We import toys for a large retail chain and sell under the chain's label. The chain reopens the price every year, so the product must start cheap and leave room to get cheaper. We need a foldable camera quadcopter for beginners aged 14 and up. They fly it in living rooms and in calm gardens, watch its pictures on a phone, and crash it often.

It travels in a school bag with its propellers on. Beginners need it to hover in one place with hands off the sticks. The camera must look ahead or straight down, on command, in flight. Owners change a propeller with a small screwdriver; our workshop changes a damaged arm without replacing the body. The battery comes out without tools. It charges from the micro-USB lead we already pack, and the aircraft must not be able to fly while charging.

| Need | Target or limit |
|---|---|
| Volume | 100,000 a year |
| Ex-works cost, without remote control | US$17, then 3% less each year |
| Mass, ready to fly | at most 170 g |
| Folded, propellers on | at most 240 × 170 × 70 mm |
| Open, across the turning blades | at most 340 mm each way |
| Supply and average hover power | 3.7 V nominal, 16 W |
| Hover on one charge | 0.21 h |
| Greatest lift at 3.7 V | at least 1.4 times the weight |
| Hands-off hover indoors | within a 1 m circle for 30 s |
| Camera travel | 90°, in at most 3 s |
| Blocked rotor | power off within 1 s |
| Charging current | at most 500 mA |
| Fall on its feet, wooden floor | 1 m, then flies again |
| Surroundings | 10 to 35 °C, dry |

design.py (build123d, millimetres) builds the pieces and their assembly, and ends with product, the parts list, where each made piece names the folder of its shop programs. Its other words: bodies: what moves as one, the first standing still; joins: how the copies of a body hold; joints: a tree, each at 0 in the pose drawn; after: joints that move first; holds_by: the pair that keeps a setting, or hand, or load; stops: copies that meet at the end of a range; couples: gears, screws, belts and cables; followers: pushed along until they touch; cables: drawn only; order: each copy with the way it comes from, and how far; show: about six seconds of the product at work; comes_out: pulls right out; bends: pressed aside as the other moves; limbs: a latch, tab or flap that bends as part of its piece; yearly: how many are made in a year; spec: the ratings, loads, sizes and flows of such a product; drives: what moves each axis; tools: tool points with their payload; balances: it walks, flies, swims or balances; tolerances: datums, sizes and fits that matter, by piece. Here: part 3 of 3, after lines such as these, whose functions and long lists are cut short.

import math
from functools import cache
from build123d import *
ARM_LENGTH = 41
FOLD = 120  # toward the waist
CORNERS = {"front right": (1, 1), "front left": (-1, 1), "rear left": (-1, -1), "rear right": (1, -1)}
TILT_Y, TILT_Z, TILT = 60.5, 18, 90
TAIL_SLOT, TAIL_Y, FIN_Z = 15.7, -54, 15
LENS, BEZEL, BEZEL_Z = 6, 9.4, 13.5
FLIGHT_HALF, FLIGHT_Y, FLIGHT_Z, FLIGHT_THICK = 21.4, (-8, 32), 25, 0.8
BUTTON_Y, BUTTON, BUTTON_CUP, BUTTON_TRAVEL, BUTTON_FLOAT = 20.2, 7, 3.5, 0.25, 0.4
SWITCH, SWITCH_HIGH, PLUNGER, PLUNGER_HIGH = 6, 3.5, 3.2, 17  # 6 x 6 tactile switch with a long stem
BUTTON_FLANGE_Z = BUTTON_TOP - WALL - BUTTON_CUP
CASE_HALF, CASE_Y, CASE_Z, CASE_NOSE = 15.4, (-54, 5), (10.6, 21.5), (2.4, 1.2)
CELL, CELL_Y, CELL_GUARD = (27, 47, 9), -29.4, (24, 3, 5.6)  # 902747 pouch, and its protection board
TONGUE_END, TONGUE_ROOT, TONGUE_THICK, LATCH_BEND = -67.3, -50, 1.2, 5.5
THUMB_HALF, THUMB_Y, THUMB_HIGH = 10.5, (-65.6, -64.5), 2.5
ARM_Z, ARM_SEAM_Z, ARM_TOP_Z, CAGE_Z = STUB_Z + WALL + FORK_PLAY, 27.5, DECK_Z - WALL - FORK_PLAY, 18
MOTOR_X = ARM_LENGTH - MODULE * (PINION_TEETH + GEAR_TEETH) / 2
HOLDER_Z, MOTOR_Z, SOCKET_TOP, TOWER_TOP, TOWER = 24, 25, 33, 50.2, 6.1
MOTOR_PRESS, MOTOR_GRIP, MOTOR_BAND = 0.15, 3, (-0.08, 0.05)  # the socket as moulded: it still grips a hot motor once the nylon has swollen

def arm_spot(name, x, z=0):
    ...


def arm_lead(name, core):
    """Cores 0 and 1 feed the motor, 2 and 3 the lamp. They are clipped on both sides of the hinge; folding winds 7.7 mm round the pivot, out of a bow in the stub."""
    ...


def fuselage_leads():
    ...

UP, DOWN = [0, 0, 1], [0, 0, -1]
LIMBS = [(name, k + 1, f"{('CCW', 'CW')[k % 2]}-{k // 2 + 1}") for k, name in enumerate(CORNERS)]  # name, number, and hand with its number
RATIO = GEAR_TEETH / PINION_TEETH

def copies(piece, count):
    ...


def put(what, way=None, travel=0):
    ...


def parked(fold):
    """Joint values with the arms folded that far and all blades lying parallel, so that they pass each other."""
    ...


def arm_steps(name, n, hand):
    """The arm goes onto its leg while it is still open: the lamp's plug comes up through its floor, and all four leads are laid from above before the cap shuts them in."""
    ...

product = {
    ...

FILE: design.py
    "joints": [
        *[joint for name, n, hand in LIMBS for spin in [UP if n % 2 else DOWN] for joint in (
            {"name": f"{name} fold", "type": "hinge", "on": "frame", "moves": f"{name} arm", "at": arm_spot(name, 0, ARM_SEAM_Z), "axis": DOWN if n % 2 else UP, "range": [0, FOLD], "holds_by": [f"Detent finger-{n}", f"Arm-{n}"]},
            {"name": f"{name} rotor", "type": "hinge", "on": f"{name} arm", "moves": f"{name} rotor", "at": arm_spot(name, ARM_LENGTH, SOCKET_TOP), "axis": spin},
            {"name": f"{name} motor", "type": "hinge", "on": f"{name} arm", "moves": f"{name} armature", "at": arm_spot(name, MOTOR_X, SOCKET_TOP), "axis": spin})],
        {"name": "camera tilt", "type": "hinge", "on": "frame", "moves": "camera", "at": [0, TILT_Y, TILT_Z], "axis": [-1, 0, 0], "range": [0, TILT]},
        {"name": "battery", "type": "slide", "on": "frame", "moves": "battery", "at": [0, CELL_Y, sum(CASE_Z) / 2], "axis": [0, -1, 0], "range": [0, CASE_Y[1] - TAIL_Y], "comes_out": True, "after": {"battery latch": LATCH_BEND},
         "holds_by": ["Battery lid-1", "Upper shell-1"]},
        {"name": "power button", "type": "slide", "on": "frame", "moves": "button", "at": [0, BUTTON_Y, BUTTON_FLANGE_Z], "axis": DOWN, "range": [-BUTTON_FLOAT, BUTTON_TRAVEL], "holds_by": ["Power button-1", "Switch plunger-1"]},
        {"name": "power switch", "type": "slide", "on": "frame", "moves": "plunger", "at": [0, BUTTON_Y, FLIGHT_Z + FLIGHT_THICK + SWITCH_HIGH], "axis": DOWN, "range": [0, BUTTON_TRAVEL], "holds_by": ["Switch plunger-1", "Power switch-1"]},
    ],
    "followers": [{"joint": "power switch", "between": ["Switch plunger-1", "Power button-1"], "toward": -1}],
    "limbs": [{"name": "battery latch", "of": "Battery lid-1", "box": [[-CASE_HALF - 1, TONGUE_END - 1, CASE_Z[1] - 0.5], [CASE_HALF + 1, TONGUE_ROOT, CASE_Z[1] + TONGUE_THICK + THUMB_HIGH + 1]], "at": [0, TONGUE_ROOT, CASE_Z[1]], "axis": [1, 0, 0], "range": [0, LATCH_BEND]}],
    "stops": [
        *[{"joint": f"{name} fold", "at": end, "between": [f"Arm-{n}", "Lower shell-1"]} for name, n, hand in LIMBS for end in (0, FOLD)],
        {"joint": "power button", "at": -BUTTON_FLOAT, "between": ["Power button-1", "Upper shell-1"]},
        {"joint": "power button", "at": BUTTON_TRAVEL, "between": ["Power button-1", "Switch plunger-1"]},  # once the plunger has bottomed
        {"joint": "power switch", "at": BUTTON_TRAVEL, "between": ["Switch plunger-1", "Power switch-1"]},
        {"joint": "battery latch", "at": LATCH_BEND, "between": ["battery latch", "Battery tray-1"]},
        {"joint": "battery", "at": 0, "between": ["Battery socket-1", "Lower shell-1"]},
    ],
    "bends": [[f"Detent finger-{n}", f"Arm-{n}"] for name, n, hand in LIMBS],
    "couples": [{"follows": f"{name} motor", "drive": f"{name} rotor", "ratio": -RATIO, "between": [f"Motor shaft {hand}", f"Main gear-{n}"]} for name, n, hand in LIMBS],
    # A motor (0.65 mN m/A, 0.35 ohm) takes 1.7 A at full throttle, and is held to 2.8 A while it spins up; the mesh passes nine tenths of its torque.
    # The rotors hover at 4,200 rpm; at 5,250 rpm they lift 1.55 times the weight. The flight board slows the servo to its 45 degrees a second.
    "drives": [
        *[{"joint": f"{name} rotor", "by": [f"Motor {hand}", f"Motor shaft {hand}"], "rated": 0.007, "peak": 0.012, "speed": 31500} for name, n, hand in LIMBS],
        {"joint": "camera tilt", "by": ["Tilt servo-1", "Servo horn-1"], "rated": 0.005, "peak": 0.01, "speed": 45},
    ],
    "tools": [{"on": "Camera front-1", "at": [0, TILT_Y + BEZEL_Z, TILT_Z], "payload_kg": 0}],
    # VBAT, 3.7 V: cell with its 15 A protection board > AWG 20 leads > 20 A battery socket and plug > AWG 20 leads > flight board J5; 4.3 A in hover, 7.5 A at full power, 12 A at most.
    # Charging, 450 mA: micro-USB socket in the battery's nose, which is only reached with the battery out > charger U1 and its lamp on the charge board > its pads BT1 > two 0.6 mm leads > protection board.
    # +3V0, 60 mA: regulator U5 on the flight board, for the controller, gyroscope, barometer and control radio.
    # On the video board the Wi-Fi module takes VBAT itself, 330 mA at 2.5 to 4.35 V. +5V, 80 mA: boost converter U2, for the nose camera. +3V0, 10 mA: regulator U4, for the flow camera.
    # Motors, 1.7 A each and 2.8 A at most: VBAT > J1 to J4 (JST EH, 3 A) > two AWG 22 leads an arm > low-side switches Q1 to Q4 with their flywheel diodes > shunts R21 to R24.
    # The controller reads each shunt every millisecond, cuts the pulse width at 2.8 A, and stops all four motors if one stays there for half a second: a blocked rotor.
    # Arm lamps, 20 mA each: VBAT and Q5 > J9 to J12 > two 0.6 mm leads an arm. Nose lamp, 40 mA: VBAT and Q5 > J7 > two 0.6 mm leads.
    # Video board, 0.7 A: VBAT and the high-side switch Q6 > flight board J6 > four-core link (VBAT, ground, serial both ways) > J1. The flow camera is soldered under it.
    # Nose camera: video board J2 (high-speed USB, and a fifth pole for the screen) > blue four-core lead. Tilt servo, 150 mA: video board J3 > three 0.6 mm leads. All pass through the hollow trunnion.
    # Stopping: the controller turns Q1 to Q4 off at the pilot's stop command, and Q1 to Q6 at the power button; pulling the battery cuts everything.
    # Lamps have two poles, the servo three, the link four and the camera five, so that no plug fits a socket of another pin-out.
    # The battery plug, nose lamp and control aerial are soldered through the flight board, and both aerials end free.
    "cables": [arm_lead(name, core) for name in CORNERS for core in range(4)] + fuselage_leads(),
    # The belly housing goes on first, so that link, camera and servo are plugged from above; each arm is plugged, and its leads clipped, as it is set on its pivot.
    # Propellers and battery come off from outside. The upper shell carries no wire; with it off, an arm unplugs and is changed whole.
    "order": [
        *[step for limb in LIMBS for step in arm_steps(*limb)],
        {"group": "camera face", "steps": [put("Camera front-1"), put("Nose camera-1", (0, -1, 0), 16)]},
        {"group": "camera", "steps": [put("Camera back-1"), put(["Tilt servo-1", "Servo horn-1"], (0, 1, 0), 10), put("@camera face", (0, 1, 0), 10), put(copies("Camera screw", 2), (0, -1, 0), 20)]},
        {"group": "flight board", "steps": [put("Flight board-1"), put(["Power switch-1", "Switch plunger-1"], UP, 5)]},
        {"group": "nose lamp", "steps": [put("Nose lens-1"), put("Nose lamp-1", (0, -1, 0), 5)]},
        {"group": "top", "steps": [put("Upper shell-1"), put("Barometer foam-1", DOWN, 12)]},
        {"group": "video board", "steps": [put("Video board-1"), put("Flow camera-1", DOWN, 5)]},
        {"group": "belly", "steps": [put("Belly housing-1"), put("@video board", UP, 10), put(copies("Video board screw", 2), UP, 8)]},
        {"group": "battery", "steps": [put("Battery tray-1"), put("Cell-1", UP, 12), put("Battery socket-1", UP, 12), put("Charge board-1", UP, 12), put("Battery lid-1", UP, 5)]},
        put("Lower shell-1"),
        put("Battery plug-1", UP, 24),
        put("@belly", DOWN, 16),
        put(copies("Ear screw", 2), DOWN, 14),
        put("@camera", UP, 32),
        put("Battery roof-1", UP, 14),
        put("@flight board", UP, 12),
        put(copies("Flight board screw", 4), UP, 24),
        put("Power button-1", UP, 8),
        put("@nose lamp", UP, 10),
        put(copies("Detent finger", 4), UP, 14),
        *[put(f"@{name} arm", UP, 36) for name in CORNERS],
        put("@top", UP, 42),
        put(copies("Hinge screw", 4) + copies("Stub screw", 4) + copies("Shell screw", 6), DOWN, 34),
        put([f"Propeller {hand}" for name, n, hand in LIMBS], UP, 12),
        put(copies("Hub screw", 4), UP, 7),
        put("@battery", (0, -1, 0), 80),
    ],
    "show": [
        {"move": {"power button": BUTTON_TRAVEL}, "seconds": 0.2},
        {"move": {"power button": 0}, "light": True, "seconds": 0.2},
        {"move": {**{f"{name} rotor": 1080 for name in CORNERS}, "camera tilt": TILT}, "seconds": 2, "steady": True},
        {"move": {**parked(0), "camera tilt": 0}, "seconds": 2, "steady": True},
        {"move": parked(FOLD), "seconds": 1},
        {"move": parked(0), "seconds": 1},
    ],
    "tolerances": {"Motor holder": {"features": [{"at": [MOTOR_X, 0, MOTOR_Z + MOTOR_GRIP / 2], "size": list(MOTOR_BAND)}]}},
    "spec": {"grams": 130, "volts": 3.7, "watts": 16, "run_hours": 0.21},
}
